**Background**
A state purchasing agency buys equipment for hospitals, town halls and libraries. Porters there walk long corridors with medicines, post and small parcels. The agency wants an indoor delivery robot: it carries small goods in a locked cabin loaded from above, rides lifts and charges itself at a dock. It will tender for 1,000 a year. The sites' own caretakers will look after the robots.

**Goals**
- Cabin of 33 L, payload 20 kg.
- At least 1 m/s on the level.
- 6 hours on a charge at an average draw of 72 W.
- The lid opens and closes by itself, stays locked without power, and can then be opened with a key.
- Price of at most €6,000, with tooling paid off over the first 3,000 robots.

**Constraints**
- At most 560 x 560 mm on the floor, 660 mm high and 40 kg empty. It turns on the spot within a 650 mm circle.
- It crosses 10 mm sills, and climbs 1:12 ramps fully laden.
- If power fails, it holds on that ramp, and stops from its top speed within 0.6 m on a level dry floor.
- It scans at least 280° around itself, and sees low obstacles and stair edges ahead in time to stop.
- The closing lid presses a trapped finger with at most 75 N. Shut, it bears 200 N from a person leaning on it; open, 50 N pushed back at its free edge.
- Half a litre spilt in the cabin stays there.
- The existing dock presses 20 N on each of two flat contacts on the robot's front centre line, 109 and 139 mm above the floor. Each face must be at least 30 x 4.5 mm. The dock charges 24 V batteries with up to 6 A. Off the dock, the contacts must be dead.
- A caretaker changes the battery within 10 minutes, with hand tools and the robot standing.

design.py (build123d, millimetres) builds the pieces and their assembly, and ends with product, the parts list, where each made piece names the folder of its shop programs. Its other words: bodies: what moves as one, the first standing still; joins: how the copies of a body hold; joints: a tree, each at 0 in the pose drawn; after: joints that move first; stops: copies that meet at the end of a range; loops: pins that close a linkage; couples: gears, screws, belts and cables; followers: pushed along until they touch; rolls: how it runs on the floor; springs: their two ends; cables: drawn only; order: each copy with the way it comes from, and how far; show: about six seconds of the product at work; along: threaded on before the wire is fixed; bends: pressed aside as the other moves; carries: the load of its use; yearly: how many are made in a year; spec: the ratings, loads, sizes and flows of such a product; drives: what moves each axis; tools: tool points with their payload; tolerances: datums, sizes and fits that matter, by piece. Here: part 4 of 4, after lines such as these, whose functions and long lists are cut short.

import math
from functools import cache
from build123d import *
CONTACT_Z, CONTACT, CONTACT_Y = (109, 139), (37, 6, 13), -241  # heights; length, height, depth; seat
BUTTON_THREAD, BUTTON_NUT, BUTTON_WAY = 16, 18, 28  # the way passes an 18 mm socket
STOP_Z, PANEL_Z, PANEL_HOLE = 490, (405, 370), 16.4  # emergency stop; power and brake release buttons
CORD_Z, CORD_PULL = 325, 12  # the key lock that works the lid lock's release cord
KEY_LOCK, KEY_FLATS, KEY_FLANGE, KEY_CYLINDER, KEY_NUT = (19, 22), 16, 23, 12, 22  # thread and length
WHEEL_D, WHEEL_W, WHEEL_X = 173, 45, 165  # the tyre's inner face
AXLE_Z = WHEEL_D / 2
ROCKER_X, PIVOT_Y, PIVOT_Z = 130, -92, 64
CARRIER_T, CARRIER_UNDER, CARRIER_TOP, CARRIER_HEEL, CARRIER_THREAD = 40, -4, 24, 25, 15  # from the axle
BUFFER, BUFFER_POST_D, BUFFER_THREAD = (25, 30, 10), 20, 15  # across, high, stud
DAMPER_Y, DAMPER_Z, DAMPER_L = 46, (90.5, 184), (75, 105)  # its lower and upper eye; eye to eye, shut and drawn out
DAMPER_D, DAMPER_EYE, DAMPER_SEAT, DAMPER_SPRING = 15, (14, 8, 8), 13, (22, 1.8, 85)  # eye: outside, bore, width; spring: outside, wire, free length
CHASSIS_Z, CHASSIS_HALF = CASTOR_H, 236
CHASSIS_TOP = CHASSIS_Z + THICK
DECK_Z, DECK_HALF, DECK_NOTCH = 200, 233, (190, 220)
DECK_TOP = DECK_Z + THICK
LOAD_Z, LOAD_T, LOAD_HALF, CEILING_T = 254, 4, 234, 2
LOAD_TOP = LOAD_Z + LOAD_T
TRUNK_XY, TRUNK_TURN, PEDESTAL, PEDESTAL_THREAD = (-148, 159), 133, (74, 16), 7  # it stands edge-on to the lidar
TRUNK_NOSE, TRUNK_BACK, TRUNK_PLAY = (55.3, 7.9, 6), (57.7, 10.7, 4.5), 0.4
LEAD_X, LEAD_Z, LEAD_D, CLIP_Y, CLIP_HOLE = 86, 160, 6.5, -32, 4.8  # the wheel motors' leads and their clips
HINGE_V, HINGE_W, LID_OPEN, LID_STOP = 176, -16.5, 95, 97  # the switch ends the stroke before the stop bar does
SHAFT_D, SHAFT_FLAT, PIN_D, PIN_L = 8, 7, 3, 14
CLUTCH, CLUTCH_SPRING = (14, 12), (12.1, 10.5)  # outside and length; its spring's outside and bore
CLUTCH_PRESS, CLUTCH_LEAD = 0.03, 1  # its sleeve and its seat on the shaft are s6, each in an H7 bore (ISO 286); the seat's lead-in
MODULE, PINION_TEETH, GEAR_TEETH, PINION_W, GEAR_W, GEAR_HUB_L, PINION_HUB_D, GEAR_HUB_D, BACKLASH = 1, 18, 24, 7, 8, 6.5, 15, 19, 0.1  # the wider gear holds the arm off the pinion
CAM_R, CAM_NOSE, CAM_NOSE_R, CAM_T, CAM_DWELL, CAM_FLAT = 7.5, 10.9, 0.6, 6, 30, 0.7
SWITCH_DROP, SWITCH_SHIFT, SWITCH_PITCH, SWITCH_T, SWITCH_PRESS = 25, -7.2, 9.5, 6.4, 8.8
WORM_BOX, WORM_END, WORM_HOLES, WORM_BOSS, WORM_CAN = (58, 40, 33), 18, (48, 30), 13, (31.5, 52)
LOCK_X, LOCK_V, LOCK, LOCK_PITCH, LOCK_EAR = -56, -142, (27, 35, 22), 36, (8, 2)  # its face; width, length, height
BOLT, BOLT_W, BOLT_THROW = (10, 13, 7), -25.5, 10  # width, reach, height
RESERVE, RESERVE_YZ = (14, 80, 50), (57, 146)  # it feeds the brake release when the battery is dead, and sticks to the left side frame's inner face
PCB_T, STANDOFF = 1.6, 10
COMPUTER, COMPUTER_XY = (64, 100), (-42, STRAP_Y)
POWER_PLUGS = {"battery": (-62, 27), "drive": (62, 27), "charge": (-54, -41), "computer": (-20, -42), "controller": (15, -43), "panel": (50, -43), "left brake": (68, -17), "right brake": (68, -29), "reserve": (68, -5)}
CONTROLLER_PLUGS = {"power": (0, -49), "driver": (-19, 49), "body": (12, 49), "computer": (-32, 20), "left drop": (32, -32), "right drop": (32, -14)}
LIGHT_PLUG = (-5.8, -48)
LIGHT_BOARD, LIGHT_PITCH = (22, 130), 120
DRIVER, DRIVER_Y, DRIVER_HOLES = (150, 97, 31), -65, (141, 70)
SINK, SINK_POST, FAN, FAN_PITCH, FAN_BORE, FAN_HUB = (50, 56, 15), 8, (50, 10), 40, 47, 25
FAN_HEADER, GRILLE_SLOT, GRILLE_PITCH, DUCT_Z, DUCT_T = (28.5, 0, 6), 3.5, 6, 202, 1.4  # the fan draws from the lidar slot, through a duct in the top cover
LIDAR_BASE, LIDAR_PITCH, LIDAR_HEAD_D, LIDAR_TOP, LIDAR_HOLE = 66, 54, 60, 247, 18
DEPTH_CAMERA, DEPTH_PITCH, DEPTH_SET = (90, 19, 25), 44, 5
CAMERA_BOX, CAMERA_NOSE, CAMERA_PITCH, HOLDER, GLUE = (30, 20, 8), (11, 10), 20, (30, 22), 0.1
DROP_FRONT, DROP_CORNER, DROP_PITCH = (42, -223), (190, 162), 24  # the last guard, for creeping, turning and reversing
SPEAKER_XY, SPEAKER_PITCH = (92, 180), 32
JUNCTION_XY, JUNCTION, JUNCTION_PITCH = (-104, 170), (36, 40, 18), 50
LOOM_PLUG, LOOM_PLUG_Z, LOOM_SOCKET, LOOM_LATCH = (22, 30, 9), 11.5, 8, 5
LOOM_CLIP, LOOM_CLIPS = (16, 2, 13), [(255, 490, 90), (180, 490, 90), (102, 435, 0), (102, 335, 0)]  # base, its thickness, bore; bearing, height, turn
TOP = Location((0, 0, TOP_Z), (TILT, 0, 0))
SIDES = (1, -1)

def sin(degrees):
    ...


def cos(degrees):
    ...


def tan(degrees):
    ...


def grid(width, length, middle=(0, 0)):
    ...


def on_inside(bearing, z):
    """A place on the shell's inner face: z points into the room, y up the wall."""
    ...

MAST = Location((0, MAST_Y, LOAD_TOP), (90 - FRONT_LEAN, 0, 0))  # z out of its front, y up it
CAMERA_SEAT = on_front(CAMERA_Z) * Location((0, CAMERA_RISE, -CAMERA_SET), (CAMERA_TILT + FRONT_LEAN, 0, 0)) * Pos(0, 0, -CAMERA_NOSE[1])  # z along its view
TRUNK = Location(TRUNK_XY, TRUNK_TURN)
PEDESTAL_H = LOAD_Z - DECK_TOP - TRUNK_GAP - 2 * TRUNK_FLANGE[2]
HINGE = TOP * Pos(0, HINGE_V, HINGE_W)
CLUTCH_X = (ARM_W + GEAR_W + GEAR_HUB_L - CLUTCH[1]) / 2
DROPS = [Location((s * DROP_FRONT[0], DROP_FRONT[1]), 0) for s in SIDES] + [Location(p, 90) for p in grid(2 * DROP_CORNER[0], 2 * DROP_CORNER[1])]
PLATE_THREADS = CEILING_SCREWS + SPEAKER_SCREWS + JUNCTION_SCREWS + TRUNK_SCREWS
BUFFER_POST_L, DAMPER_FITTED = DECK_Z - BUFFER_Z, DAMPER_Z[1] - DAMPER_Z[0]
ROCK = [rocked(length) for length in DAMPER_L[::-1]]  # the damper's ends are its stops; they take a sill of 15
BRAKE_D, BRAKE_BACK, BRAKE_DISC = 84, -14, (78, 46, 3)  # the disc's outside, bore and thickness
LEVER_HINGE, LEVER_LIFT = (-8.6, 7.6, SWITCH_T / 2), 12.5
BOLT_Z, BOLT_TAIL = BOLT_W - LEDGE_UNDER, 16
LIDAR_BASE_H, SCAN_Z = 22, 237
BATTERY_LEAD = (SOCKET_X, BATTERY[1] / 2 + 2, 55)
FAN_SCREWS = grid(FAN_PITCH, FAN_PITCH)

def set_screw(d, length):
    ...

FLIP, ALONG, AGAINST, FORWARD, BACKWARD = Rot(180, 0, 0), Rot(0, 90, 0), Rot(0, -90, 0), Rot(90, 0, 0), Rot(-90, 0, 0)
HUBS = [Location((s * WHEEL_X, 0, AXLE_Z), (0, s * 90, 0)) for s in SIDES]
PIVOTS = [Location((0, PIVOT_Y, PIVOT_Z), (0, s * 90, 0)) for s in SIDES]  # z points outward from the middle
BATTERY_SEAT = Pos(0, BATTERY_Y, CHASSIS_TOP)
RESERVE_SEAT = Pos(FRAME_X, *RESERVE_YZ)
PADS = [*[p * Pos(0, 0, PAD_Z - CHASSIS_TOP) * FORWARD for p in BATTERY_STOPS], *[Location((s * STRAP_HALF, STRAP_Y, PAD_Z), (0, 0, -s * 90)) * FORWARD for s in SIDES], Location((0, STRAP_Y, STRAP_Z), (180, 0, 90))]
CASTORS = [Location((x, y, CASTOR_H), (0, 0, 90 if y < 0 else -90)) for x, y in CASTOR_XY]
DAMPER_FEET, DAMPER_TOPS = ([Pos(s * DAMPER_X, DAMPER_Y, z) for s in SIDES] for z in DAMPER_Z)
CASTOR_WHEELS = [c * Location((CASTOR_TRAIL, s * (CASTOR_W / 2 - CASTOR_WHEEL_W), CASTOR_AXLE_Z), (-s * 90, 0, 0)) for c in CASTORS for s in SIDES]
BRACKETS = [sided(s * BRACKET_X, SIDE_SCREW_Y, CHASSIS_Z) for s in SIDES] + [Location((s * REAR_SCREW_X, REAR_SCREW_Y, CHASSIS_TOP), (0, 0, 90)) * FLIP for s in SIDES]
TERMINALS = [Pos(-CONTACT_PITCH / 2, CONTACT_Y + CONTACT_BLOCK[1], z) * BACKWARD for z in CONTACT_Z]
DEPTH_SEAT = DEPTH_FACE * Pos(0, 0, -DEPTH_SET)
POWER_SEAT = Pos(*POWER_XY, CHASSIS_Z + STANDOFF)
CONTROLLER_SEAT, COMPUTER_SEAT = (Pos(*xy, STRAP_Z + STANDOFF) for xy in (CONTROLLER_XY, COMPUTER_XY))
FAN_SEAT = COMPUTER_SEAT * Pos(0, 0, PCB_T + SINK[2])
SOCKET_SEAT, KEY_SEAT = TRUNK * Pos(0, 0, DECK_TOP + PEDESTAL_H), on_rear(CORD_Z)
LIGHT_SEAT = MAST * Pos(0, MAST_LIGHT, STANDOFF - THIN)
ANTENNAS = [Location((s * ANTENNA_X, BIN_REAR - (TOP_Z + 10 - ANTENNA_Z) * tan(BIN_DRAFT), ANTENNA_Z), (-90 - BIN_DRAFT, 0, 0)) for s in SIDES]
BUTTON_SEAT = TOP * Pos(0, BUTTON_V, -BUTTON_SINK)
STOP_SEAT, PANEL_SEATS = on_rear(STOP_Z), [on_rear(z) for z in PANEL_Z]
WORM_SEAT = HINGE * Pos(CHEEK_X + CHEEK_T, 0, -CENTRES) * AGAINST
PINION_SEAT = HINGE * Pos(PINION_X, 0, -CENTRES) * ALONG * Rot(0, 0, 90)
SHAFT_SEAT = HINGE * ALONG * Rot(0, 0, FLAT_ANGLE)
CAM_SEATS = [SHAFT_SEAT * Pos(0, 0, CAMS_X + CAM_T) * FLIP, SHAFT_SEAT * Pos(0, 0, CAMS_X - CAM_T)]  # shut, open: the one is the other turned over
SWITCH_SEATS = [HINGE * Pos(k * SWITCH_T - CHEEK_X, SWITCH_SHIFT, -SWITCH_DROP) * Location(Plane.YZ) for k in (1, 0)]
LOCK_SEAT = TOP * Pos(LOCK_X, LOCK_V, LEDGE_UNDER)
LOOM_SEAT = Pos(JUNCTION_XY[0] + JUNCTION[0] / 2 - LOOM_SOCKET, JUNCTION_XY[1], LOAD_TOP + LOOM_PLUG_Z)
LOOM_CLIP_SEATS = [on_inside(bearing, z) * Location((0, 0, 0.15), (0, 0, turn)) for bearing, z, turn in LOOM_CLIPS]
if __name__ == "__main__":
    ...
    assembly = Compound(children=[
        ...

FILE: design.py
        *[p * Pos(SHAFT_D / 2 - CAM_FLAT + 4, 0, CAM_T / 2) * ALONG * set_screw(3, 4) for p in CAM_SEATS],  # Cam set screw
    ])


# ==== The product's description


def copies(name, *numbers):
    """copies("Post", 4) are all four; copies("Post", 1, 3) are just those."""
    return [f"{name}-{n}" for n in (numbers if len(numbers) > 1 else range(1, numbers[0] + 1))]


def spot(place, *offset):
    return [round(v, 3) for v in (place * Pos(*offset or (0, 0, 0))).position]


def way(place, *direction):
    return [round(v, 5) for v in (place * Pos(*direction)).position - place.position]


def thread(d, start, end, pitch=None, male=False):
    return {"male": male, "d": d, "pitch": pitch or {2: 0.4, 3: 0.5, 4: 0.7, 6: 1}[d], "from": list(start), "to": list(end)}


def made(name, material, finish, **more):
    return {name: {"folder": name.lower().replace(" ", "_"), "material": material, "finish": finish, **more}}


def unit(sold_as, *parts):
    """A bought unit; each part is its name, material, finish, grams and any threads."""
    return {name: {"bought": sold_as, "material": material, "finish": finish, "grams": grams, **({"threads": threads} if threads else {})} for name, material, finish, grams, *threads in parts}


def standard(sold_as, *names, **more):
    return {name: {"bought": sold_as, **more} for name in names}


def put(what, side=(0, 0, 1), travel=30):
    return {"put": [what] if isinstance(what, str) else what, "from": list(side), "travel": travel}


def lead(d, *corners, finish="black rubber", starts_on="frame"):
    """A cable that runs straight from corner to corner, with bends of a little over three diameters."""
    points = [Vector(*c) for c in corners]
    ways = [(b - a).normalized() for a, b in zip(points, points[1:])]
    through = [(points[0], ways[0])]
    for corner, before, after in zip(points[1:], ways, ways[1:]):
        reach = 3.3 * d * tan(before.get_angle(after) / 2)
        through += [(corner - before * reach, before), (corner + after * reach, after)]
    through.append((points[-1], ways[-1]))
    return {"d": d, "finish": finish, "through": [[starts_on if k < 3 else "frame", [round(v, 2) for v in p], [round(v, 4) for v in w]] for k, (p, w) in enumerate(through)]}


PINK, GREY, BASE_GREY, BLACK = "#f7abb5 plastic", "#606162 plastic", "#555455 plastic", "black plastic"
DOWNWARD, FRONT, REAR, LEFT, RIGHT = (0, 0, -1), (0, -1, 0), (0, 1, 0), (1, 0, 0), (-1, 0, 0)
TOP_UP, TOP_DOWN, TOP_REAR, TOP_FRONT = way(TOP, 0, 0, 1), way(TOP, 0, 0, -1), way(TOP, 0, 1, 0), way(TOP, 0, -1, 0)
OUT_BEHIND, IN_BEHIND = way(STOP_SEAT, 0, 0, 1), way(STOP_SEAT, 0, 0, -1)
HANDS = ("left", "right")
CASTOR_NAMES = [f"{end} {hand} castor" for end in ("front", "rear") for hand in HANDS]
HUB_FIXED = ["Hub axle", "Hub stator", "Hub winding", "Hub sensor board", "Hub brake", "Cover bearing inner ring", "Drum bearing inner ring"]
HUB_TURNING = ["Hub drum", "Hub cover", "Hub magnets", "Hub encoder ring", "Hub brake disc", "Cover bearing outer ring", "Drum bearing outer ring", "Tyre"]
BUTTONS = {"lid button": ("Lid button-1", BUTTON_SEAT, 0.8), "emergency stop": ("Emergency stop head-1", STOP_SEAT, 4),
           "power button": ("Power button-1", PANEL_SEATS[0], 2.5), "brake release": ("Brake release button-1", PANEL_SEATS[1], 2.5)}
CLINCHED = {
    "Chassis plate-1": copies("Skirt nut", 2) + copies("Driver nut", 4) + copies("Hanger nut", 2) + copies("Chassis standoff", 4) + copies("Strap nut", 8),
    "Hinge yoke-1": copies("Yoke nut", 2), "Battery strap-1": copies("Strap standoff", 8), "Deck-1": copies("Cover nut", 16),
    "Depth camera bracket-1": copies("Depth bracket nut", 2), "Load plate-1": copies("Load plate nut", 2), "Light mast-1": copies("Mast standoff", 2),
    **{f"Side frame-{n}": copies("Frame nut", *range(n, 17, 2)) + [f"Damper nut-{n}"] for n in (1, 2)},
    **{f"Skirt bracket-{n}": copies("Bracket nut", first, first + 2) + [f"Side nut-{n}"] for n, first in enumerate((1, 2, 5, 6), 1)},
    **{f"Post foot-{n}": [f"Post nut-{n}"] for n in range(1, 5)},
    **{f"Wheel carrier-{n}": copies("Pivot bearing outer ring", n, n + 2) for n in (1, 2)},
    "Motor cheek-1": ["Shaft bush-1", "Stop bar stud-1"], "Switch cheek-1": ["Shaft bush-2"], "Rim-1": copies("Rim insert", 4),
}

PIECES = {
    **made("Shell", "ABS", PINK), **made("Shell cleat", "ABS", "light grey plastic"), **made("Yoke anchor", "ABS", "light grey plastic"), **made("Rim", "PC-ABS", GREY), **made("Lid", "PC-ABS", GREY), **made("Lid liner", "ABS", "light grey plastic"),
    **made("Lid seal", "foam", "black foam"), **made("Bin", "ABS", "light grey plastic"), **made("Light strip", "PC", "white plastic"), **made("Camera holder", "ABS", BLACK),
    **made("Front skirt", "ABS V0", BASE_GREY), **made("Rear skirt", "ABS V0", BASE_GREY), **made("Top cover", "ABS V0", "#4a494a plastic"), **made("Slot ceiling", "ABS", BLACK), **made("Contact block", "ABS V0", BLACK),
    **{k: v for name in ("Chassis plate", "Side frame", "Rocker hanger", "Battery stop", "Castor arm") for k, v in made(name, "mild steel S235", "zinc steel").items()},
    **{k: v for name in ("Battery strap", "Skirt bracket", "Depth camera bracket", "Light mast", "Hinge yoke", "Lock keeper") for k, v in made(name, "steel DC01", "zinc steel").items()},
    **made("Post foot", "steel DC01", "black paint"),
    **made("Deck", "aluminium 5052-H32", "aluminium"),
    **made("Load plate", "aluminium 5052-H32", "aluminium", threads=[thread(3, (x, y, 0), (x, y, LOAD_T)) for x, y in PLATE_THREADS]),
    **made("Post", "aluminium 6061-T6", "black paint"), **made("Charging contact", "brass C360", "nickel"), **made("Battery pad", "foam", "black foam"),
    **made("Rocker shaft", "steel C45", "blackened steel"), **made("Bearing spacer", "aluminium 6061-T6", "aluminium"), **made("Trunk pedestal", "aluminium 6063-T6", "black paint"),
    **{k: v for name in ("Wheel carrier", "Axle clamp", "Buffer post", "Motor cheek", "Switch cheek", "Switch cam") for k, v in made(name, "aluminium 6061-T6", "aluminium").items()},
    **made("Hinge arm", "aluminium 6063-T6", "aluminium"), **made("Hinge shaft", "alloy steel 42CrMo4", "blackened steel"),
    **{k: v for name in ("Lid gear", "Lid pinion", "Stop bar") for k, v in made(name, "steel C45", "blackened steel").items()},
    **{k: v for name in ("Power board", "Controller board", "Light board") for k, v in made(name, "FR4", "green plastic").items()},
    **unit("hub servo motor 6.5 inch, 24 V 100 W, 6 N m, 160 rpm, encoder 4096, IP65, with spring-applied brake 3.5 N m, 24 V 6 W",
           ("Hub axle", "steel", "steel", 140), ("Hub stator", "electrical steel", "steel", 830), ("Hub winding", "copper", "copper", 460), ("Hub sensor board", "FR4", "green plastic", 3),
           ("Hub encoder ring", "ferrite", BLACK, 15), ("Hub magnets", "neodymium", "nickel", 300), ("Hub drum", "aluminium", "#3c3c3c paint", 410), ("Hub cover", "aluminium", "#3c3c3c paint", 170),
           ("Cover bearing inner ring", "steel", "steel", 12), ("Cover bearing outer ring", "steel", "steel", 27), ("Drum bearing inner ring", "steel", "steel", 6), ("Drum bearing outer ring", "steel", "steel", 15),
           ("Hub brake", "steel", "zinc steel", 350), ("Hub brake disc", "friction lining", "dark grey plastic", 30), ("Tyre", "rubber", "#3c3c3c rubber", 560)),
    **unit("twin-wheel castor 70, plate 50 x 50, 60 kg", ("Castor mount", "zinc steel", "zinc steel", 100), ("Castor hood", "pa6", BLACK, 70), ("Castor wheel", "pa6", "#3c3c3c plastic", 50)),
    **unit("self-locking worm gear motor 24 V 15 W, 10 rpm, 3.5 N m, 8 mm D shaft",
           ("Lid gearbox", "zinc alloy", "zinc alloy", 230, *[thread(4, (x, y, 0), (x, y, -6)) for x, y in grid(*WORM_HOLES, (WORM_END - WORM_BOX[0] / 2, 0))]),
           ("Lid motor", "nickel steel", "nickel", 160), ("Lid motor shaft", "steel", "steel", 18.7)),
    **unit("roller-lever microswitch 20 mm, 5 A, with solder tags", ("Limit switch", "pbt", BLACK, 1.6), ("Switch lever", "stainless steel 301", "stainless steel", 0.25)),
    **unit("solenoid bolt lock 24 V 5 W, throw 10, holds 500 N, locked without power, with latch contact and release cord", ("Lid lock", "zinc steel", "zinc steel", 85), ("Lock bolt", "steel", "nickel", 15)),
    **unit("push button 16 mm, momentary, orange domed cap 25 mm, 2 A", ("Lid button body", "pa6", BLACK, 6, thread(BUTTON_THREAD, (0, 0, 0), (0, 0, -12), 1, True)),
           ("Lid button", "PC", "#e8823c plastic", 2), ("Lid button nut", "nickel brass", "nickel", 2.4, thread(BUTTON_THREAD, (0, 0, 0), (0, 0, -3), 1))),
    **unit("emergency stop switch for a 16 mm hole, 30 mm mushroom, twist release, two NC contacts of 3 A", ("Emergency stop body", "pa6", BLACK, 5, thread(16, (0, 0, -9.5), (0, 0, -0.5), 1, True)),
           ("Emergency stop head", "pa6", "red plastic", 6), ("Emergency stop nut", "pa6", "grey plastic", 1.5, thread(16, (0, 0, 0), (0, 0, 4), 1)), ("Emergency stop contacts", "pa6", "grey plastic", 5)),
    **{k: v for name, button, action in (("Power button", "Power button", "latching, 3 A"), ("Brake release", "Brake release button", "momentary, two NO poles of 3 A"))
       for k, v in unit(f"stainless push switch for a 16 mm hole, {action}", (f"{name} body", "stainless steel 304", "stainless steel", 13.7, thread(16, (0, 0, 0), (0, 0, -15), 1, True)),
                        (button, "stainless steel 304", "stainless steel", 2.3), (f"{name} nut", "nickel brass", "nickel", 2.4, thread(16, (0, 0, 0), (0, 0, -3), 1))).items()},
    **unit("emergency release lock M19 x 1, 16 across flats, with a keyed cylinder that pulls a cord 12", ("Key lock body", "zinc alloy", "chrome", 19, thread(KEY_LOCK[0], (0, 0, 0), (0, 0, -KEY_LOCK[1]), 1, True)),
           ("Key cylinder", "brass", "nickel", 19), ("Key lock nut", "zinc steel", "zinc steel", 3, thread(KEY_LOCK[0], (0, 0, 0), (0, 0, -3), 1))),
    **unit("lithium battery pack 24 V 24 Ah with protection board (BMS), thermistor and XT60 socket", ("Battery", "lithium cells", "blue plastic", 4500)),
    **unit("self-adhesive lithium polymer pack 24 V 0.35 Ah with protection board and lead, as many cells in series as the main pack", ("Reserve battery", "lithium cells", "blue plastic", 80)),
    **unit("two-axis hub servo driver 24 V, 15 A each, 30 A peak, CAN", ("Motor driver", "aluminium", "black paint", 430)),
    **unit("single-board computer 12 V 12 W, six cores, Wi-Fi, 4G and speaker output, with heat sink and fan header", ("Computer", "FR4", "green plastic", 70),
           ("Computer heat sink", "aluminium", "black paint", 58, *[thread(3, (x, y, PCB_T + SINK[2]), (x, y, PCB_T + SINK[2] - 9)) for x, y in FAN_SCREWS])),
    **unit("axial fan 50 x 50 x 10 with brushless motor, 12 V 1.2 W, 18 m3/h, 5000 rpm, ball bearings, tacho lead", ("Fan frame", "pbt", BLACK, 14), ("Fan rotor", "pbt", "dark grey plastic", 10)),
    **unit("lidar 360 degrees, 40 m, 10 Hz, 5 V 2 W, with its motor", ("Lidar base", "ABS", BLACK, 120, *[thread(3, (x, y, 0), (x, y, 7)) for x, y in grid(LIDAR_PITCH, LIDAR_PITCH)]), ("Lidar head", "ABS", BLACK, 60)),
    **unit("depth camera 1280 x 800, USB, 5 V 2 W", ("Depth camera", "aluminium", "#3a3a3c paint", 72,
           *[thread(3, (s * DEPTH_PITCH / 2, 0, -DEPTH_CAMERA[2]), (s * DEPTH_PITCH / 2, 0, 6 - DEPTH_CAMERA[2])) for s in SIDES])),
    **unit("time-of-flight depth and colour camera, 90 x 60 degrees, 0.2 to 4 m, USB, 5 V 1.5 W, with sealed cover glasses", ("Camera", "ABS", BLACK, 22)),
    **unit("infrared drop sensor 5 V 0.2 W, open-collector output, conducting while it sees the floor", ("Drop sensor", "ABS", BLACK, 6, *[thread(3, (s * DROP_PITCH / 2, 0, 0), (s * DROP_PITCH / 2, 0, -7)) for s in SIDES])),
    **unit("speaker 40 mm, 4 ohm 3 W, square frame", ("Speaker", "steel", "black paint", 32)),
    **unit("flanged harness connector, keyed, with a latching side socket", ("Body connector", "pa66", BLACK, 25)),
    **unit("keyed latching plug, 30 ways of 3 A", ("Loom plug", "pa66", "white plastic", 8)),
    **unit("combination D-sub socket 27W2, shell size C, 25 ways of 5 A and two coaxial, with floating bushes", ("Trunk socket", "tinned steel and pbt", "nickel", 20)),
    **unit("combination D-sub plug 27W2, shell size C, 25 ways of 5 A and two coaxial, with flared blind-mate shell", ("Trunk plug", "tinned steel and pbt", "nickel", 17)),
    **unit("self-adhesive cable clip 16 x 16 for a 13 mm bundle", ("Loom clip", "pa66", "white plastic", 1)),
    **unit("self-adhesive flexible antenna for Wi-Fi and 4G", ("Antenna", "polyimide", BLACK, 1)),
    **unit("crimped ring lug M3 for 1.5 mm2", ("Ring terminal", "copper", "blue plastic", 1)),
    **unit("brass spacer M3 x 20, plain, outside 4.5", ("Contact spacer", "brass", "brass", 1.3)),
    **unit("snap-in standoff cable clip for 6.5 mm cable, 40 high, hole 4.8", ("Lead clip", "pa66", "white plastic", 1)),
    **unit("wrap-spring slip clutch 8 x 14 x 12, bore H7, outside s6, slips at 1.5 N m one way and 0.5 N m the other", ("Clutch hub", "hardened steel", "steel", 3.5),
           ("Clutch wrap", "hardened steel", "steel", 2.6), ("Clutch sleeve", "steel", "steel", 3.7)),
    **unit("hole plug 22 mm, flat head 26, panel 3", ("Hole plug", "pa66", "#3a3a3a plastic", 1.5)),
    **unit("cellular polyurethane buffer 25 x 30, 8 N/mm, with a stud M6 x 10", ("Buffer", "polyurethane foam rubber", "black rubber", 14, thread(6, (0, 0, 0), (0, 0, BUFFER[2]), male=True))),
    **unit(f"coil-over oil damper, {DAMPER_L[1]} between eyes, stroke {DAMPER_L[1] - DAMPER_L[0]}, 1 N s/mm; compression spring wire {DAMPER_SPRING[1]}, outer {DAMPER_SPRING[0]}, free length {DAMPER_SPRING[2]}, 1.4 N/mm",
           ("Damper body", "aluminium", "black paint", 22), ("Damper rod", "steel", "chrome", 22), ("Damper spring", "spring steel", "black paint", 15)),

    **unit("steel spacer M5 x 8, plain, outside 8", ("Damper sleeve", "zinc steel", "zinc steel", 1.8)), **unit("steel spacer M5 x 10, plain, outside 12", ("Damper spacer", "zinc steel", "zinc steel", 7)),
    **unit("sealed ball bearing 6002-2RS, 15 x 32 x 9", ("Pivot bearing inner ring", "steel", "steel", 10), ("Pivot bearing outer ring", "steel", "steel", 20)),
    **unit("shim ring 15 x 21 x 1, DIN 988", ("Pivot shim", "steel", "steel", 1.3)), **unit("large washer ISO 7093 M6, 18 x 1.6", ("Pivot washer", "zinc steel", "zinc steel", 2.8)),
    **unit("flanged plain bush 8 x 10 x 5, flange 15, plastic", ("Shaft bush", "filled pa6 with solid lubricant", "dark grey plastic", 0.4)),
    **standard("slotted spring pin ISO 8752 3 x 14", "Cross pin", material="spring steel", finish="oiled spring steel", grams=0.45, flexible=True),
    **standard("CLINCH M3", "Side nut"), **standard("CLINCH M6", "Post nut"), **standard("CLINCH M5", "Strap nut", "Frame nut", "Hanger nut", "Damper nut"), **standard("ISO7040 M5", "Castor nut"),
    **standard("CLINCH M4", "Skirt nut", "Driver nut", "Bracket nut", "Cover nut", "Depth bracket nut", "Load plate nut", "Yoke nut"),
    **standard("STANDOFF M3x10", "Chassis standoff", "Strap standoff", "Mast standoff"), **standard("INSERT M3x4", "Rim insert"),
    # Metric screws without a lock nut take medium threadlocker where they join metal to metal, and have a dry nylon patch where they touch plastics; the contacts' screws have neither
    **standard("ISO7380 M3x6", "Power board screw", "Board screw", "Light board screw", "Trunk screw", "Depth camera screw"), **standard("ISO7380 M3x5", "Ceiling screw", "Speaker and connector screw"),
    **standard("ISO7380 M3x8", "Drop sensor screw", "Lidar screw", "Pedestal screw", "Cheek screw"), **standard("ISO7380 M3x8", "Rear skirt screw", finish="blackened steel"),
    **standard("ISO7380 M3x16", "Fan screw"), **standard("ISO7380 M3x25", "Contact screw"), **standard("ISO7380 M5x25", "Upper damper screw"),
    **standard("ISO7380 M4x8", "Bracket screw", "Depth bracket screw", "Mast screw", "Lid motor screw", "Skirt screw"),
    **standard("ISO7380 M4x10", "Driver screw", "Yoke screw"), **standard("ISO7380 M4x8", "Cover screw", finish="blackened steel"),
    **standard("ISO7380 M5x10", "Frame screw", "Battery stop screw"), **standard("ISO7380 M5x8", "Strap screw"), **standard("ISO7380 M5x12", "Castor screw", "Foot screw", "Hanger screw", "Stop bar screw"), **standard("ISO7380 M5x16", "Front castor screw", "Lower damper screw"),
    **standard("ISO7380 M6x16", "Pivot screw", "Castor arm screw", "Buffer post screw"), **standard("ISO7380 M6x16", "Post screw", finish="blackened steel"), **standard("ISO4762 M6x25", "Clamp screw"), **standard("ISO4762 M2x16", "Switch screw"),
    **standard("ISO10642 M3x8", "Side screw", finish="blackened steel"), **standard("ISO10642 M4x12", "Load plate screw"),
    **standard("TAPPING 3.9x16", "Shell screw", "Contact block screw"), **standard("TAPPING 2.9x16", "Camera screw"), **standard("TAPPING 3.9x13", "Anchor screw", "Bin screw"), **standard("TAPPING 2.9x9.5", "Rim screw", "Liner screw", "Keeper screw", "Lock screw"), **standard("TAPPING 2.9x13", "Arm screw"),
    **standard("STUD M5x12", "Stop bar stud"), **standard("ISO4026 M4x4", "Pinion set screw"), **standard("ISO4026 M3x4", "Cam set screw"),
}


def aside(group, *steps):
    return {"group": group, "steps": list(steps)}


def castor(n):
    """Castor n with its four nuts."""
    return [put([f"Castor mount-{n}", f"Castor hood-{n}", *copies("Castor wheel", 2 * n - 1, 2 * n)], DOWNWARD, 90),
            put(copies("Castor nut", 4 * n - 3, 4 * n - 1), LEFT), put(copies("Castor nut", 4 * n - 2, 4 * n), RIGHT)]


def rocker(n, outward, inward):
    bearing = lambda k: [f"Pivot bearing {ring} ring-{k}" for ring in ("inner", "outer")]
    return aside(f"{HANDS[n - 1]} rocker", put(f"Wheel carrier-{n}"), put(bearing(n), inward), put(f"Bearing spacer-{n}", outward, 40), put(bearing(n + 2), outward),
                 put(f"Castor arm-{n}"), put(copies("Castor arm screw", 3 * n - 2, 3 * n - 1, 3 * n)), *castor(n), put(copies("Front castor screw", *range(4 * n - 3, 4 * n + 1))),
                 put([f"Damper {part}-{n}" for part in ("body", "rod", "spring")], inward), put(copies("Damper sleeve", n, n + 2), inward), put(f"Lower damper screw-{n}", inward))


def running_gear(n, outward):
    """One side of it, threaded on the rocker shaft."""
    return [put(f"Rocker hanger-{n}", outward, 70), put(f"Pivot shim-{n}", outward, 60), put(f"@{HANDS[n - 1]} rocker", outward, 70), put(f"Pivot washer-{n}", outward), put(f"Pivot screw-{n}", outward),
            put([f"{part}-{n}" for part in HUB_FIXED + HUB_TURNING], outward, 60), put(f"Axle clamp-{n}", DOWNWARD), put(copies("Clamp screw", 2 * n - 1, 2 * n), DOWNWARD, 50)]


ORDER = [
    put("Chassis plate-1"), put(copies("Skirt nut", 2) + copies("Hanger nut", 2)), put(copies("Driver nut", 4) + copies("Strap nut", 8) + copies("Chassis standoff", 4), DOWNWARD),
    *[aside(f"skirt bracket {n}", put(f"Skirt bracket-{n}"), put(CLINCHED[f"Skirt bracket-{n}"][:2], way(p, 0, 0, -1)), put(f"Side nut-{n}", way(p, -1, 0, 0))) for n, p in enumerate(BRACKETS, 1)],
    *[put(f"@skirt bracket {n}", way(p, 0, 0, -1)) for n, p in enumerate(BRACKETS, 1)], put(copies("Bracket screw", 4)), put(copies("Bracket screw", 5, 6, 7, 8), DOWNWARD),
    put(copies("Drop sensor", 6), DOWNWARD), put(copies("Drop sensor screw", 12)),
    aside("contacts", put("Contact block-1"), put(copies("Charging contact", 2), FRONT), put(copies("Contact spacer", 2), REAR), put(copies("Ring terminal", 2), REAR), put(copies("Contact screw", 4), REAR)),
    put("@contacts"), put(copies("Contact block screw", 2), DOWNWARD),
    *castor(3), *castor(4), put(copies("Castor screw", 8)), put("Motor driver-1"), put(copies("Driver screw", 4)),
    aside("strap", put("Battery strap-1"), put(copies("Strap standoff", 8), DOWNWARD), *[put(f"Battery pad-{n}", way(PADS[n - 1], 0, 0, 1)) for n in (3, 4, 5)]), put("@strap"), put(copies("Strap screw", 4)),
    *[aside(f"side frame {n}", put(f"Side frame-{n}"), put(CLINCHED[f"Side frame-{n}"][:4]), put(CLINCHED[f"Side frame-{n}"][4:8], DOWNWARD), put(f"Damper nut-{n}", inward), *([put("Reserve battery-1", inward)] if n == 1 else [])) for n, inward in ((1, RIGHT), (2, LEFT))],
    put("@side frame 1"), put("@side frame 2"), put(copies("Frame screw", 6), DOWNWARD),
    rocker(1, LEFT, RIGHT), rocker(2, RIGHT, LEFT), aside("running gear", put("Rocker shaft-1"), *running_gear(1, LEFT), *running_gear(2, RIGHT)),
    put("@running gear", DOWNWARD, 200), put(copies("Hanger screw", 4), DOWNWARD), put(copies("Damper spacer", 2), REAR), put("Upper damper screw-1", LEFT), put("Upper damper screw-2", RIGHT),
    *[aside(f"battery stop {n}", put(f"Battery stop-{n}"), put(f"Battery pad-{n}", way(PADS[n - 1], 0, 0, 1))) for n in (1, 2)],
    put("@battery stop 1", travel=90), put(copies("Battery stop screw", 2)), put("Battery-1", REAR, 230), put("@battery stop 2", REAR), put(copies("Battery stop screw", 3, 4)),
    put("Power board-1"), put(copies("Power board screw", 4)), put("Controller board-1"), put(["Computer-1", "Computer heat sink-1"]), put(copies("Board screw", 8)),
    put(["Fan frame-1", "Fan rotor-1"]), put(copies("Fan screw", 4)),
    aside("depth camera", put("Depth camera bracket-1"), put(copies("Depth bracket nut", 2), DOWNWARD, 8), put("Depth camera-1", way(DEPTH_SEAT, 0, 0, 1)), put(copies("Depth camera screw", 2), way(DEPTH_SEAT, 0, 0, -1))),
    aside("deck", put("Deck-1"), put(copies("Cover nut", 16), DOWNWARD), put("Trunk pedestal-1"), put(copies("Lead clip", 2) + copies("Pedestal screw", 2), DOWNWARD), put("Trunk socket-1"), put(copies("Trunk screw", 2)),
          put(copies("Buffer post", 2), DOWNWARD), put(copies("Buffer post screw", 2)), put(copies("Buffer", 2), DOWNWARD),
          put("@depth camera", DOWNWARD), put(copies("Depth bracket screw", 2)), put(["Lidar base-1", "Lidar head-1"]), put(copies("Lidar screw", 4), DOWNWARD)),
    put("@deck", travel=120),
    *[aside(f"foot {n}", put(f"Post foot-{n}"), put(f"Post nut-{n}", RIGHT if n % 2 else LEFT)) for n in range(1, 5)], *[put(f"@foot {n}") for n in range(1, 5)], put(copies("Foot screw", 8)),
    put("Top cover-1", travel=60), put(copies("Cover screw", 16)), put(copies("Hole plug", 2)),
    aside("lid", put("Lid-1"), put("Lid liner-1", TOP_DOWN), put(copies("Liner screw", 8), TOP_DOWN)),
    aside("yoke", put("Hinge yoke-1"), put("Yoke nut-1", RIGHT), put("Yoke nut-2", LEFT)),
    aside("gear", put("Lid gear-1"), put(["Clutch hub-1", "Clutch wrap-1", "Clutch sleeve-1"], LEFT)),
    aside("hinge", put("Hinge arm-1"), put("Hinge shaft-1", LEFT, 100), put("Cross pin-1", TOP_REAR), put("@gear", LEFT), put("Switch cam-1", RIGHT), put("Switch cam-2", RIGHT),
          put(copies("Cam set screw", 2), way(SHAFT_SEAT, 1, 0, 0), 8)),
    aside("motor cheek", put("Motor cheek-1"), put("Stop bar stud-1", LEFT), put("Shaft bush-1", RIGHT), put("@yoke", RIGHT), put("Yoke screw-1", LEFT)),
    aside("switch cheek", put("Switch cheek-1"), put("Shaft bush-2", LEFT), put(["Limit switch-2", "Switch lever-2"], LEFT), put(["Limit switch-1", "Switch lever-1"], LEFT), put(copies("Switch screw", 2), LEFT)),
    aside("top", put("Rim-1"), put(copies("Rim insert", 4), TOP_DOWN), put("Lid seal-1", TOP_UP), put("@motor cheek", TOP_DOWN), put(copies("Cheek screw", 2), TOP_DOWN),
          put(["Lid gearbox-1", "Lid motor-1", "Lid motor shaft-1"], LEFT), put(copies("Lid motor screw", 4), RIGHT), put("Lid pinion-1", RIGHT), put("Pinion set screw-1", TOP_REAR),
          {"put": ["@hinge"], "path": [[-8, 0, 0], way(TOP, 0, 120, 0)]}, put("Stop bar-1", RIGHT, 100),
          put("@switch cheek", RIGHT), put(copies("Cheek screw", 3, 4), TOP_DOWN), put(["Stop bar screw-1", "Yoke screw-2"], RIGHT), put("@lid", TOP_UP), put(copies("Arm screw", 4), TOP_DOWN)),
    aside("shell", put("Shell-1"), put(copies("Shell cleat", 4), DOWNWARD), put("Yoke anchor-1", TOP_FRONT), put("Light strip-1", REAR), put("Camera holder-1", REAR),
          put("Camera-1", way(CAMERA_SEAT, 0, 0, -1)), put(copies("Camera screw", 2), way(CAMERA_SEAT, 0, 0, -1)), put(["Key lock body-1", "Key cylinder-1"], OUT_BEHIND), put("Key lock nut-1", IN_BEHIND),
          *[put(f"Loom clip-{n}", way(p, 0, 0, 1)) for n, p in enumerate(LOOM_CLIP_SEATS, 1)],
          {"put": ["@top"], "path": [way(TOP, 0, 0, 3.5), way(TOP, 0, -3, 0), way(TOP, 0, 0, 9.5), way(TOP, 0, -27, 0), way(TOP, 0, 0, 150)]}, put(copies("Rim screw", 10), TOP_DOWN), put(copies("Anchor screw", 2), TOP_FRONT),
          put(["Lid button body-1", "Lid button-1"], TOP_UP), put("Lid button nut-1", TOP_DOWN),
          put(["Lid lock-1", "Lock bolt-1"], TOP_DOWN), put(copies("Lock screw", 2), TOP_DOWN), put("Lock keeper-1", TOP_REAR), put(copies("Keeper screw", 2), TOP_DOWN),
          put(["Emergency stop body-1", "Emergency stop head-1"], OUT_BEHIND), put("Emergency stop nut-1", IN_BEHIND), put("Emergency stop contacts-1", IN_BEHIND),
          put(["Power button body-1", "Power button-1"], OUT_BEHIND, 40), put(["Brake release body-1", "Brake release button-1"], OUT_BEHIND, 40), put(["Power button nut-1", "Brake release nut-1"], IN_BEHIND, 40)),
    aside("mast", put("Light mast-1"), put(copies("Mast standoff", 2), way(MAST, 0, 0, -1)), put("Light board-1", way(MAST, 0, 0, 1)), put(copies("Light board screw", 2), way(MAST, 0, 0, 1))),
    aside("upper body", put("Load plate-1"), put(copies("Load plate nut", 2) + copies("Post", 4) + ["Trunk plug-1"], DOWNWARD), put(copies("Load plate screw", 8)), put(copies("Trunk screw", 3, 4), DOWNWARD),
          put(["Speaker-1", "Body connector-1"]), put(copies("Speaker and connector screw", 6)), put("@mast"), put(copies("Mast screw", 2)),
          put("Bin-1", REAR[:2] + (8,), 330), put(copies("Bin screw", 4), DOWNWARD), put(copies("Antenna", 2), REAR), put("@shell", travel=350), put(copies("Shell screw", 4), DOWNWARD),
          {"put": ["Loom plug-1"], "path": [[40, 0, 0], [0, 0, -40]]}, put("Slot ceiling-1", DOWNWARD, 60), put(copies("Ceiling screw", 9), DOWNWARD)),
    put("@upper body", travel=60), put(copies("Post screw", 1, 3), LEFT, 90), put(copies("Post screw", 2, 4), RIGHT, 90),
    # The battery is plugged and the fuses are put in before the skirts go on; no lead hangs on a skirt
    put("Front skirt-1", FRONT, 260), put(copies("Skirt screw", 2), DOWNWARD), put("Side screw-1", LEFT), put("Side screw-2", RIGHT), put("Rear skirt-1", REAR, 260), put(copies("Rear skirt screw", 2), REAR),
]


def over(point, z):
    return point[0], point[1], z


def base_harness():
    power = {name: spot(POWER_SEAT, x, y, PCB_T + 7) for name, (x, y) in POWER_PLUGS.items()}
    control = {name: spot(CONTROLLER_SEAT, x, y, PCB_T + 6) for name, (x, y) in CONTROLLER_PLUGS.items()}
    port = lambda n, end, out=0: spot(COMPUTER_SEAT, 15 * n, end * (COMPUTER[1] / 2 + out), PCB_T + 4)
    driver = lambda x: (x, DRIVER_Y - DRIVER[1] / 2 + 9, CHASSIS_TOP + 20)
    axle, roof, level = ROCKER_X - CARRIER_T / 2, DECK_Z - 4, port(0, 1)[2]
    battery = spot(BATTERY_SEAT, *BATTERY_LEAD)
    trunk = lambda k, z: [spot(TRUNK, 18 * k, 0, height) for height in (DECK_TOP + PEDESTAL_H - TRUNK_BACK[2], z)]
    charge = lambda s, z: [(power["charge"][0] + s * 2.5, power["charge"][1], height) for height in (z, power["charge"][2])]
    lug = lambda n, out=0: spot(TERMINALS[n], -17 - out, 0, 2.4)
    fan = lambda out: spot(FAN_SEAT, FAN[0] / 2 + out, 16, FAN[1] / 2)
    header = spot(COMPUTER_SEAT, *FAN_HEADER[:2], PCB_T + FAN_HEADER[2])
    depth = lambda out: spot(DEPTH_SEAT, -DEPTH_CAMERA[0] / 2 - out, 0, -15)
    drop = lambda k, z: [spot(DROPS[k], 0, 0, CHASSIS_Z), spot(DROPS[k], 0, 0, z)]
    into = lambda name: [over(control[name], roof), control[name]]
    return [
        *[lead(LEAD_D, (s * axle, 0, AXLE_Z), (s * LEAD_X, 0, AXLE_Z), (s * LEAD_X, -10, LEAD_Z), (s * LEAD_X, driver(0)[1], LEAD_Z), over(driver(s * 40), LEAD_Z), driver(s * 40), starts_on=f"{hand} carrier")
          for s, hand in zip(SIDES, HANDS)],
        lead(5, battery, (battery[0], 224, battery[2]), (-97, 224, battery[2]), (-97, 20, 168), (-97, power["battery"][1], 168), over(power["battery"], 168), power["battery"], finish="red rubber"),
        lead(5, power["drive"], over(power["drive"], 145), over(driver(15), 145), driver(15), finish="red rubber"),
        lead(2.5, spot(RESERVE_SEAT, -RESERVE[0] / 2, -RESERVE[1] / 2, 4), (98, -160, 150), over(power["reserve"], 150), power["reserve"], finish="red rubber"),
        *[lead(2.5, (s * (WHEEL_X + BRAKE_BACK), 8, 122), (s * 96, 8, 122), (s * 96, -30, 138), (s * 96, y, 138), over(power[f"{hand} brake"], 138), power[f"{hand} brake"], starts_on=f"{hand} carrier")
          for s, hand, y in zip(SIDES, HANDS, (-150, -180))],
        lead(2.5, lug(0), lug(0, 9), over(lug(0, 9), 130), *charge(-1, 130)), lead(2.5, lug(1), lug(1, 9), *charge(1, CONTACT_Z[1]), finish="red rubber"),
        lead(2, fan(0), fan(10), over(header, fan(0)[2]), header),
        lead(3.5, power["computer"], over(power["computer"], 150), (-20, -150, 150), (-27, -90, level), port(1, -1)),
        lead(4, power["controller"], over(power["controller"], 158), (15, -150, 158), (40, -90, roof), *into("power")),
        lead(3, *into("driver")[::-1], (14, 60, roof), (14, -60, 175), over(driver(-15), 170), driver(-15)),
        lead(3, *into("computer")[::-1], (-4, 190, roof), (-4, 222, level), port(1, 1, 32), port(1, 1)),
        lead(3, (0, 0, DECK_TOP), (0, 0, 188), (-42, 45, level), port(0, -1)),
        lead(4, depth(0), depth(25), (depth(25)[0], -105, level), port(-1, -1, 60), port(-1, -1)),
        *[lead(2.5, *drop(k, z), (x, ahead, 188), (x, 70, 188), *into("left drop")) for k, x, ahead, z in ((0, 93, -175, 150), (2, 97, -135, 188))],
        *[lead(2.5, *drop(k, z), (x, ahead, 190), (x, y, 190), (60, y, 190), *into("right drop")) for k, x, ahead, y, z in ((1, -93, -175, 66, 145), (3, -97, -135, 70, 190))],
        lead(2.5, *drop(4, 188), (98, 140, 188), *into("left drop")), lead(2.5, *drop(5, 150), (-103, 145, 150), (-103, 110, 186), (-103, 74, 190), (60, 74, 190), *into("right drop")),
        lead(4.5, *trunk(-1, 178), (-93, 130, 178), (-93, -175, 178), (30, -185, 168), over(power["panel"], 150), power["panel"]),
        lead(4.5, *trunk(0, 182), (-110, 174, 190), (-60, 174, 190), (0, 174, roof + 4), over(control["body"], roof + 4), control["body"]),
        lead(4.5, *trunk(1, 172), (-100, 212, level), port(0, 1, 22), port(0, 1)),
    ]


def upper_harness():
    inlet = lambda x, y: (JUNCTION_XY[0] + x, JUNCTION_XY[1] + y, LOAD_TOP + JUNCTION[2])
    rising = lambda x, y, z: [inlet(x, y), over(inlet(x, y), z)]
    round_bin = lambda z: [(JUNCTION_XY[0] - JUNCTION[0] / 2, JUNCTION_XY[1] + 10, z), (-140, JUNCTION_XY[1] + 10, z), (-190, 165, z), (-218, 122, z), (-214, -60, z), (-178, -165, z), (-80, -213, z)]
    light = spot(LIGHT_SEAT, -LIGHT_BOARD[0] / 2, LIGHT_PLUG[1], PCB_T + 2)
    lens = lambda out: spot(CAMERA_SEAT, -CAMERA_BOX[0] / 2 - out, 0, -CAMERA_BOX[2] / 2)
    tag = lambda s, out=0: spot(WORM_SEAT, WORM_END - WORM_BOX[0] - WORM_CAN[1] - 8 - out, s * 10.4, -WORM_BOX[2] / 2)
    # The shell's loom: lead 0 lies in the middle of each clip, eleven others round it
    across = lambda k: (4.2 * cos(360 * k / 11), 4.2 * sin(360 * k / 11)) if k else (0, 0)
    clipped = lambda n, k: [spot(LOOM_CLIP_SEATS[n - 1], across(k)[0], y, LOOM_CLIP[1] + LOOM_CLIP[2] / 2 + across(k)[1]) for y in (-14, 14)]
    loom = lambda k: [*[spot(LOOM_SEAT, LOOM_PLUG[0] + x, 2.5 * across(k)[1], 0.6 * across(k)[0]) for x in (0, 25)], *clipped(4, k)]
    between = lambda k, *bearings: [spot(on_inside(bearing, 490), 0, across(k)[0], 11 + across(k)[1]) for bearing in bearings]
    forward = lambda k: [*clipped(3, k), *between(k, 118, 135, 152, 166), *clipped(2, k), *between(k, 196, 212, 226, 240), *clipped(1, k)]
    to_lock = lambda w, x: [(x - 6, -208, 490), *[spot(TOP, *p) for p in ((x, -186, -68), (x, -186, w), (x - 20, -166, w), (LOCK_X + LOCK[0] / 2, -166, w))]]
    return [
        lead(8, (*TRUNK_XY, LOAD_Z + TRUNK_BACK[2]), (*TRUNK_XY, 305), *rising(10, 4, 305)[::-1]),
        lead(3, *rising(12, -13, 290), (25, JUNCTION_XY[1] - 13, 290), (SPEAKER_XY[0] - 30, SPEAKER_XY[1], LOAD_TOP + 14), (SPEAKER_XY[0] - 14, SPEAKER_XY[1], LOAD_TOP + 14)),
        *[lead(1.2, *rising(x, -18, z), (spot(p)[0], JUNCTION_XY[1] - 18, z), spot(p, 0, 38, 4), spot(p, 0, 25, 1.2)) for p, x, z in zip(ANTENNAS, (14, 8), (282, 285))],
        lead(3, *round_bin(LOAD_TOP + 9), (-42, *light[1:]), light),
        lead(3, *loom(11), *forward(11), (-30, -208, 480), lens(16), lens(0)),
        *[lead(1.6, *loom(k), *clipped(3, k)[:1], (-30, 205, z), tag(s, 25), tag(s), finish=colour) for k, s, z, colour in ((9, 1, 425, "red rubber"), (10, -1, 429, "black rubber"))],
        *[lead(1.2, *loom(2 + 4 * n + 2 * k), *clipped(3, 2 + 4 * n + 2 * k), spot(seat, x, -78, SWITCH_T / 2 + 12), spot(seat, x, -20, SWITCH_T / 2), spot(seat, x, -9.3, SWITCH_T / 2))
          for n, seat in enumerate(SWITCH_SEATS) for k, x in enumerate((-8, 8))],
        lead(4, *loom(0), *clipped(3, 0), (-30, 160, STOP_Z - 10), spot(STOP_SEAT, 0, 0, -60), spot(STOP_SEAT, 0, 0, -28)),
        *[lead(3, *loom(k), (-35, 170, z - 5), spot(seat, 0, 0, -55), spot(seat, 0, 0, -33)) for k, seat, z in zip((1, 3), PANEL_SEATS, PANEL_Z)],
        lead(3, *loom(5), *forward(5), (-6, -205, 485), spot(BUTTON_SEAT, 0, 0, -62), spot(BUTTON_SEAT, 0, 0, -22)),
        lead(3, *loom(7), *forward(7), *to_lock(-19, -14)),
        lead(2, *[spot(KEY_SEAT, 0, 0, z) for z in (2 - KEY_LOCK[1], -48)], (-25, 190, 355), *forward(1), *to_lock(-24, -15), finish="yellow rubber", starts_on="key cylinder"),  # the lock's release cord, in its sleeve
    ]


product = {
    "name": "Indoor delivery robot",
    "yearly": 1000,
    "pieces": PIECES,
    "bodies": {
        "frame": ["Chassis plate-1"],
        **{f"{hand} carrier": [f"{part}-{n}" for part in ["Wheel carrier", "Axle clamp", "Castor arm", "Castor mount", "Damper sleeve", "Lower damper screw", *HUB_FIXED]] + CLINCHED[f"Wheel carrier-{n}"]
           + [f"{screw}-{each * n - k}" for screw, each in (("Clamp screw", 2), ("Castor arm screw", 3), ("Front castor screw", 4), ("Castor nut", 4)) for k in range(each)] for n, hand in enumerate(HANDS, 1)},
        **{f"{hand} wheel": [f"{part}-{n}" for part in HUB_TURNING] for n, hand in enumerate(HANDS, 1)},
        **{f"{hand} damper": [f"Damper body-{n}", f"Damper spring-{n}"] for n, hand in enumerate(HANDS, 1)},
        **{f"{hand} damper rod": [f"Damper rod-{n}"] for n, hand in enumerate(HANDS, 1)},
        **{name: [f"Castor hood-{n}"] for n, name in enumerate(CASTOR_NAMES, 1)},
        **{f"castor wheel {n}": [f"Castor wheel-{n}"] for n in range(1, 9)},
        "lid": ["Lid-1", "Lid liner-1", "Hinge arm-1", "Hinge shaft-1", "Lid gear-1", "Clutch hub-1", "Clutch wrap-1", "Clutch sleeve-1", "Cross pin-1", *copies("Liner screw", 8), *copies("Arm screw", 4), *copies("Switch cam", 2), *copies("Cam set screw", 2),
                "Lock keeper-1", *copies("Keeper screw", 2)],
        "lid pinion": ["Lid pinion-1", "Lid motor shaft-1", "Pinion set screw-1"],
        "shut switch": ["Switch lever-1"], "open switch": ["Switch lever-2"], "lidar": ["Lidar head-1"], "lock bolt": ["Lock bolt-1"], "fan": ["Fan rotor-1"], "key cylinder": ["Key cylinder-1"],
        **{name: [copy] for name, (copy, _, _) in BUTTONS.items()},
    },
    "joins": [
        *[[fastener, sheet, "press"] for sheet, fasteners in CLINCHED.items() for fastener in fasteners],
        ["Cross pin-1", "Hinge arm-1", "press"], ["Cross pin-1", "Hinge shaft-1", "press"],
        ["Clutch sleeve-1", "Lid gear-1", "press"], ["Clutch hub-1", "Hinge shaft-1", "press"],
        ["Loom plug-1", "Body connector-1", "snap"],
        ["Lid liner-1", "Lid-1", "glue"], ["Light strip-1", "Shell-1", "glue"], ["Camera holder-1", "Shell-1", "glue"], ["Lid seal-1", "Rim-1", "glue"],
        *[[block, "Shell-1", "glue"] for block in copies("Shell cleat", 4) + copies("Loom clip", 4) + ["Yoke anchor-1"]], *[[clip, "Deck-1", "snap"] for clip in copies("Lead clip", 2)],
        *[[pad, seat, "glue"] for pad, seat in zip(copies("Battery pad", 5), copies("Battery stop", 2) + 3 * ["Battery strap-1"])], ["Computer heat sink-1", "Computer-1", "glue"], ["Reserve battery-1", "Side frame-1", "glue"],
        *[[antenna, "Bin-1", "glue"] for antenna in copies("Antenna", 2)], *[[plug, "Top cover-1", "snap"] for plug in copies("Hole plug", 2)],
    ],
    "joints": [
        *[{"name": f"{hand} suspension", "type": "hinge", "on": "frame", "moves": f"{hand} carrier", "at": spot(p, 0, 0, ROCKER_X), "axis": [1, 0, 0], "range": ROCK} for hand, p in zip(HANDS, PIVOTS)],
        *[{"name": f"{hand} damper", "type": "hinge", "on": "frame", "moves": f"{hand} damper", "at": spot(p), "axis": [1, 0, 0]} for hand, p in zip(HANDS, DAMPER_TOPS)],
        *[{"name": f"{hand} damper rod", "type": "slide", "on": f"{hand} damper", "moves": f"{hand} damper rod", "at": spot(p), "axis": [0, 0, 1], "range": [DAMPER_FITTED - length for length in DAMPER_L[::-1]]}
          for hand, p in zip(HANDS, DAMPER_FEET)],
        *[{"name": f"{hand} wheel", "type": "hinge", "on": f"{hand} carrier", "moves": f"{hand} wheel", "at": spot(p), "axis": [1, 0, 0]} for hand, p in zip(HANDS, HUBS)],
        *[{"name": name, "type": "hinge", "on": on, "moves": name, "at": spot(p), "axis": [0, 0, 1]} for name, on, p in zip(CASTOR_NAMES, ("left carrier", "right carrier", "frame", "frame"), CASTORS)],
        *[{"name": f"castor wheel {k + 1}", "type": "hinge", "on": CASTOR_NAMES[k // 2], "moves": f"castor wheel {k + 1}", "at": spot(p), "axis": [1, 0, 0]} for k, p in enumerate(CASTOR_WHEELS)],
        {"name": "lid", "type": "hinge", "on": "frame", "moves": "lid", "at": spot(HINGE), "axis": [-1, 0, 0], "range": [0, LID_STOP], "after": {"lock bolt": BOLT_THROW}},
        {"name": "lock bolt", "type": "slide", "on": "frame", "moves": "lock bolt", "at": spot(LOCK_SEAT, 0, 0, BOLT_Z), "axis": TOP_FRONT, "range": [0, BOLT_THROW]},
        {"name": "lid pinion", "type": "hinge", "on": "frame", "moves": "lid pinion", "at": spot(PINION_SEAT), "axis": [-1, 0, 0]},
        *[{"name": name, "type": "hinge", "on": "frame", "moves": name, "at": spot(seat, *LEVER_HINGE), "axis": [-1, 0, 0], "range": [-pressed, 10.5 - pressed]}
          for name, seat, pressed in zip(("shut switch", "open switch"), SWITCH_SEATS, (SWITCH_PRESS, 0))],
        {"name": "lidar", "type": "hinge", "on": "frame", "moves": "lidar", "at": [0, 0, SCAN_Z], "axis": [0, 0, 1]},
        {"name": "fan", "type": "hinge", "on": "frame", "moves": "fan", "at": spot(FAN_SEAT), "axis": [0, 0, 1]},
        {"name": "key cylinder", "type": "slide", "on": "frame", "moves": "key cylinder", "at": spot(KEY_SEAT), "axis": OUT_BEHIND, "range": [0, CORD_PULL]},
        *[{"name": name, "type": "slide", "on": "frame", "moves": name, "at": spot(seat), "axis": way(seat, 0, 0, -1), "range": [0, travel]} for name, (_, seat, travel) in BUTTONS.items()],
    ],
    "loops": [{"between": [f"{hand} damper rod", f"{hand} carrier"], "at": spot(p), "axis": [1, 0, 0]} for hand, p in zip(HANDS, DAMPER_FEET)],
    "springs": [{"copy": f"Damper spring-{n}", "from": [f"{hand} damper rod", spot(foot, 0, 0, DAMPER_SEAT)], "to": [f"{hand} damper", spot(top, 0, 0, -DAMPER_SEAT)]}
                for n, (hand, foot, top) in enumerate(zip(HANDS, DAMPER_FEET, DAMPER_TOPS), 1)],
    "bends": [[f"Buffer-{n}", f"Castor arm-{n}"] for n in (1, 2)],

    "stops": [{"joint": f"{hand} suspension", "at": at, "between": [f"Damper rod-{n}", f"Damper body-{n}"]} for n, hand in enumerate(HANDS, 1) for at in ROCK]
    + [{"joint": "lid", "at": LID_STOP, "between": ["Hinge arm-1", "Stop bar-1"]}],
    "couples": [{"follows": "lid pinion", "drive": "lid", "ratio": -GEAR_TEETH / PINION_TEETH, "between": ["Lid pinion-1", "Lid gear-1"]}],
    "followers": [{"joint": name, "between": [f"Switch lever-{n}", f"Switch cam-{n}"], "toward": -1} for n, name in enumerate(("shut switch", "open switch"), 1)],
    "drives": [
        *[{"joint": f"{hand} wheel", "by": [f"Hub stator-{n}", f"Hub magnets-{n}"], "rated": 6, "peak": 18, "speed": 960, "brake": True} for n, hand in enumerate(HANDS, 1)],
        {"joint": "lid", "by": ["Lid gearbox-1", "Lid motor shaft-1"], "rated": 1.5, "peak": 1.5, "speed": 45},  # the gearing gives 4.4, the clutch passes 1.5
        {"joint": "lock bolt", "by": ["Lid lock-1", "Lock bolt-1"], "rated": 3, "peak": 5, "speed": 100},
        {"joint": "lidar", "by": ["Lidar base-1", "Lidar head-1"], "rated": 0.005, "peak": 0.01, "speed": 3600},
        {"joint": "fan", "by": ["Fan frame-1", "Fan rotor-1"], "rated": 0.0008, "peak": 0.0015, "speed": 30000},
    ],
    "tools": [{"on": "Bin-1", "at": [0, -25, LOAD_TOP + 150], "payload_kg": 20}],
    "carries": [{"on": ["Bin-1"], "newtons": 200}],
    "rolls": {"along": list(FRONT), "wheels": [[f"{hand} wheel", f"Tyre-{n}"] for n, hand in enumerate(HANDS, 1)] + [[f"castor wheel {n}", f"Castor wheel-{n}"] for n in range(1, 9)]},
    # Rails:
    #   24 V pack, 24 Ah, 30 A fuse, 2 mOhm shunt: battery lead, 2 x 4 mm2, XT60.
    #   24 V reserve, 0.35 Ah, 1 A fuse: charged from the pack through a diode and 100 ohm; it feeds the brake release only.
    #   24 V drive, 12 A rated, 30 A peak, through two 40 A relays in series; each coil runs through one contact of the emergency stop: drive lead, 2 x 4 mm2, XT60, to the two-axis driver.
    #     The driver's capacitors are charged through 15 ohm before the main relay closes, and its supply is read back at each start, so a welded contact shows.
    #   24 V brakes, 0.25 A each, through a third relay, whose coil runs through one contact of the emergency stop and whose load through the other: a lead of 2 x 0.5 mm2 to each wheel.
    #     Without current their springs give 3.5 N m each, so the stop button, the power button, a cut-out of the pack or any open lead stops the robot and holds it on a ramp of 7 degrees.
    #     The brake release feeds them from the electronics' fuse or the reserve, each through a diode, for as long as it is held down; its second pole tells the controller.
    #   24 V charge, 6 A, 10 A fuse, through a diode: the contacts are never live from the pack, and a flat or switched-off robot charges. Two leads of 1.5 mm2.
    #   24 V electronics, 3 A fuse, through the power button; it feeds brakes and lid too, and the lid lock takes 0.2 A of it from a transistor on the controller board.
    #   12 V, 2 A, step-down converter on the power board: computer; its USB ports give 5 V to lidar, depth camera and camera, its fan header 12 V to the fan.
    #   5 V, 1 A, step-down converter on the controller board: its own 3.3 V, six drop sensors (three to a plug; their open collectors are pulled up to 3.3 V) and light board.
    #   24 V lid, 0.6 A, limited to 1.2 A, straight through the emergency stop: H-bridge on the controller board. If the shut switch has not tripped after 3 s, the lid opens again.
    # Hub motors with encoder and thermistor: driver's left and right socket, a lead through each axle. Driver: CAN from the controller.
    # Three trunk cables end in the socket on its pedestal, which mates as the upper body is set down: one from the power board (emergency stop, power button and brake release, which has a feed of its own; 6 ways),
    # one from the controller (lid motor, both limit switches, lock and its latch contact, lid button, the brake release's second pole, light board, all on one ground; 12 ways), one from the computer (camera and speaker; 7 ways, and both antennas).
    # All that is fixed to the shell is one clipped loom with one plug, which goes into the body connector through the load plate's hand hole.
    "cables": base_harness() + upper_harness(),
    "order": ORDER,
    "tolerances": {"Hinge shaft": {"features": [{"at": [(SHAFT_D + CLUTCH_PRESS) / 2, 0, CLUTCH_X + CLUTCH[1] / 2], "size": [-0.007, 0.002]}]}},  # the clutch's seat, 8 s6
    "show": [
        {"move": {**{name: 180 for name in CASTOR_NAMES[2:]}, "lidar": 360}, "seconds": 0.4},
        {"move": {"roll": 450, "lidar": 1800, "fan": 3600}, "seconds": 2},
        {"move": {"lid button": 0.8}, "seconds": 0.2}, {"light": True, "move": {"lid button": 0, "lock bolt": BOLT_THROW}, "seconds": 0.2},
        {"move": {"lid": LID_OPEN, "lidar": 2880}, "seconds": 2.1}, {"move": {"lid": 0, "lidar": 3960}, "seconds": 2.1}, {"move": {"lock bolt": 0}, "seconds": 0.2},
        {"move": {**{name: 180 for name in CASTOR_NAMES[:2]}, **{name: 0 for name in CASTOR_NAMES[2:]}, "lidar": 4320}, "seconds": 0.4},
        {"move": {"roll": 200, "lidar": 5040, "fan": 7200}, "seconds": 1.2},
    ],
    "spec": {"size": [493, 502, 599], "grams": 35000,
             "volts": 24, "watts": 72, "run_hours": 6},
}
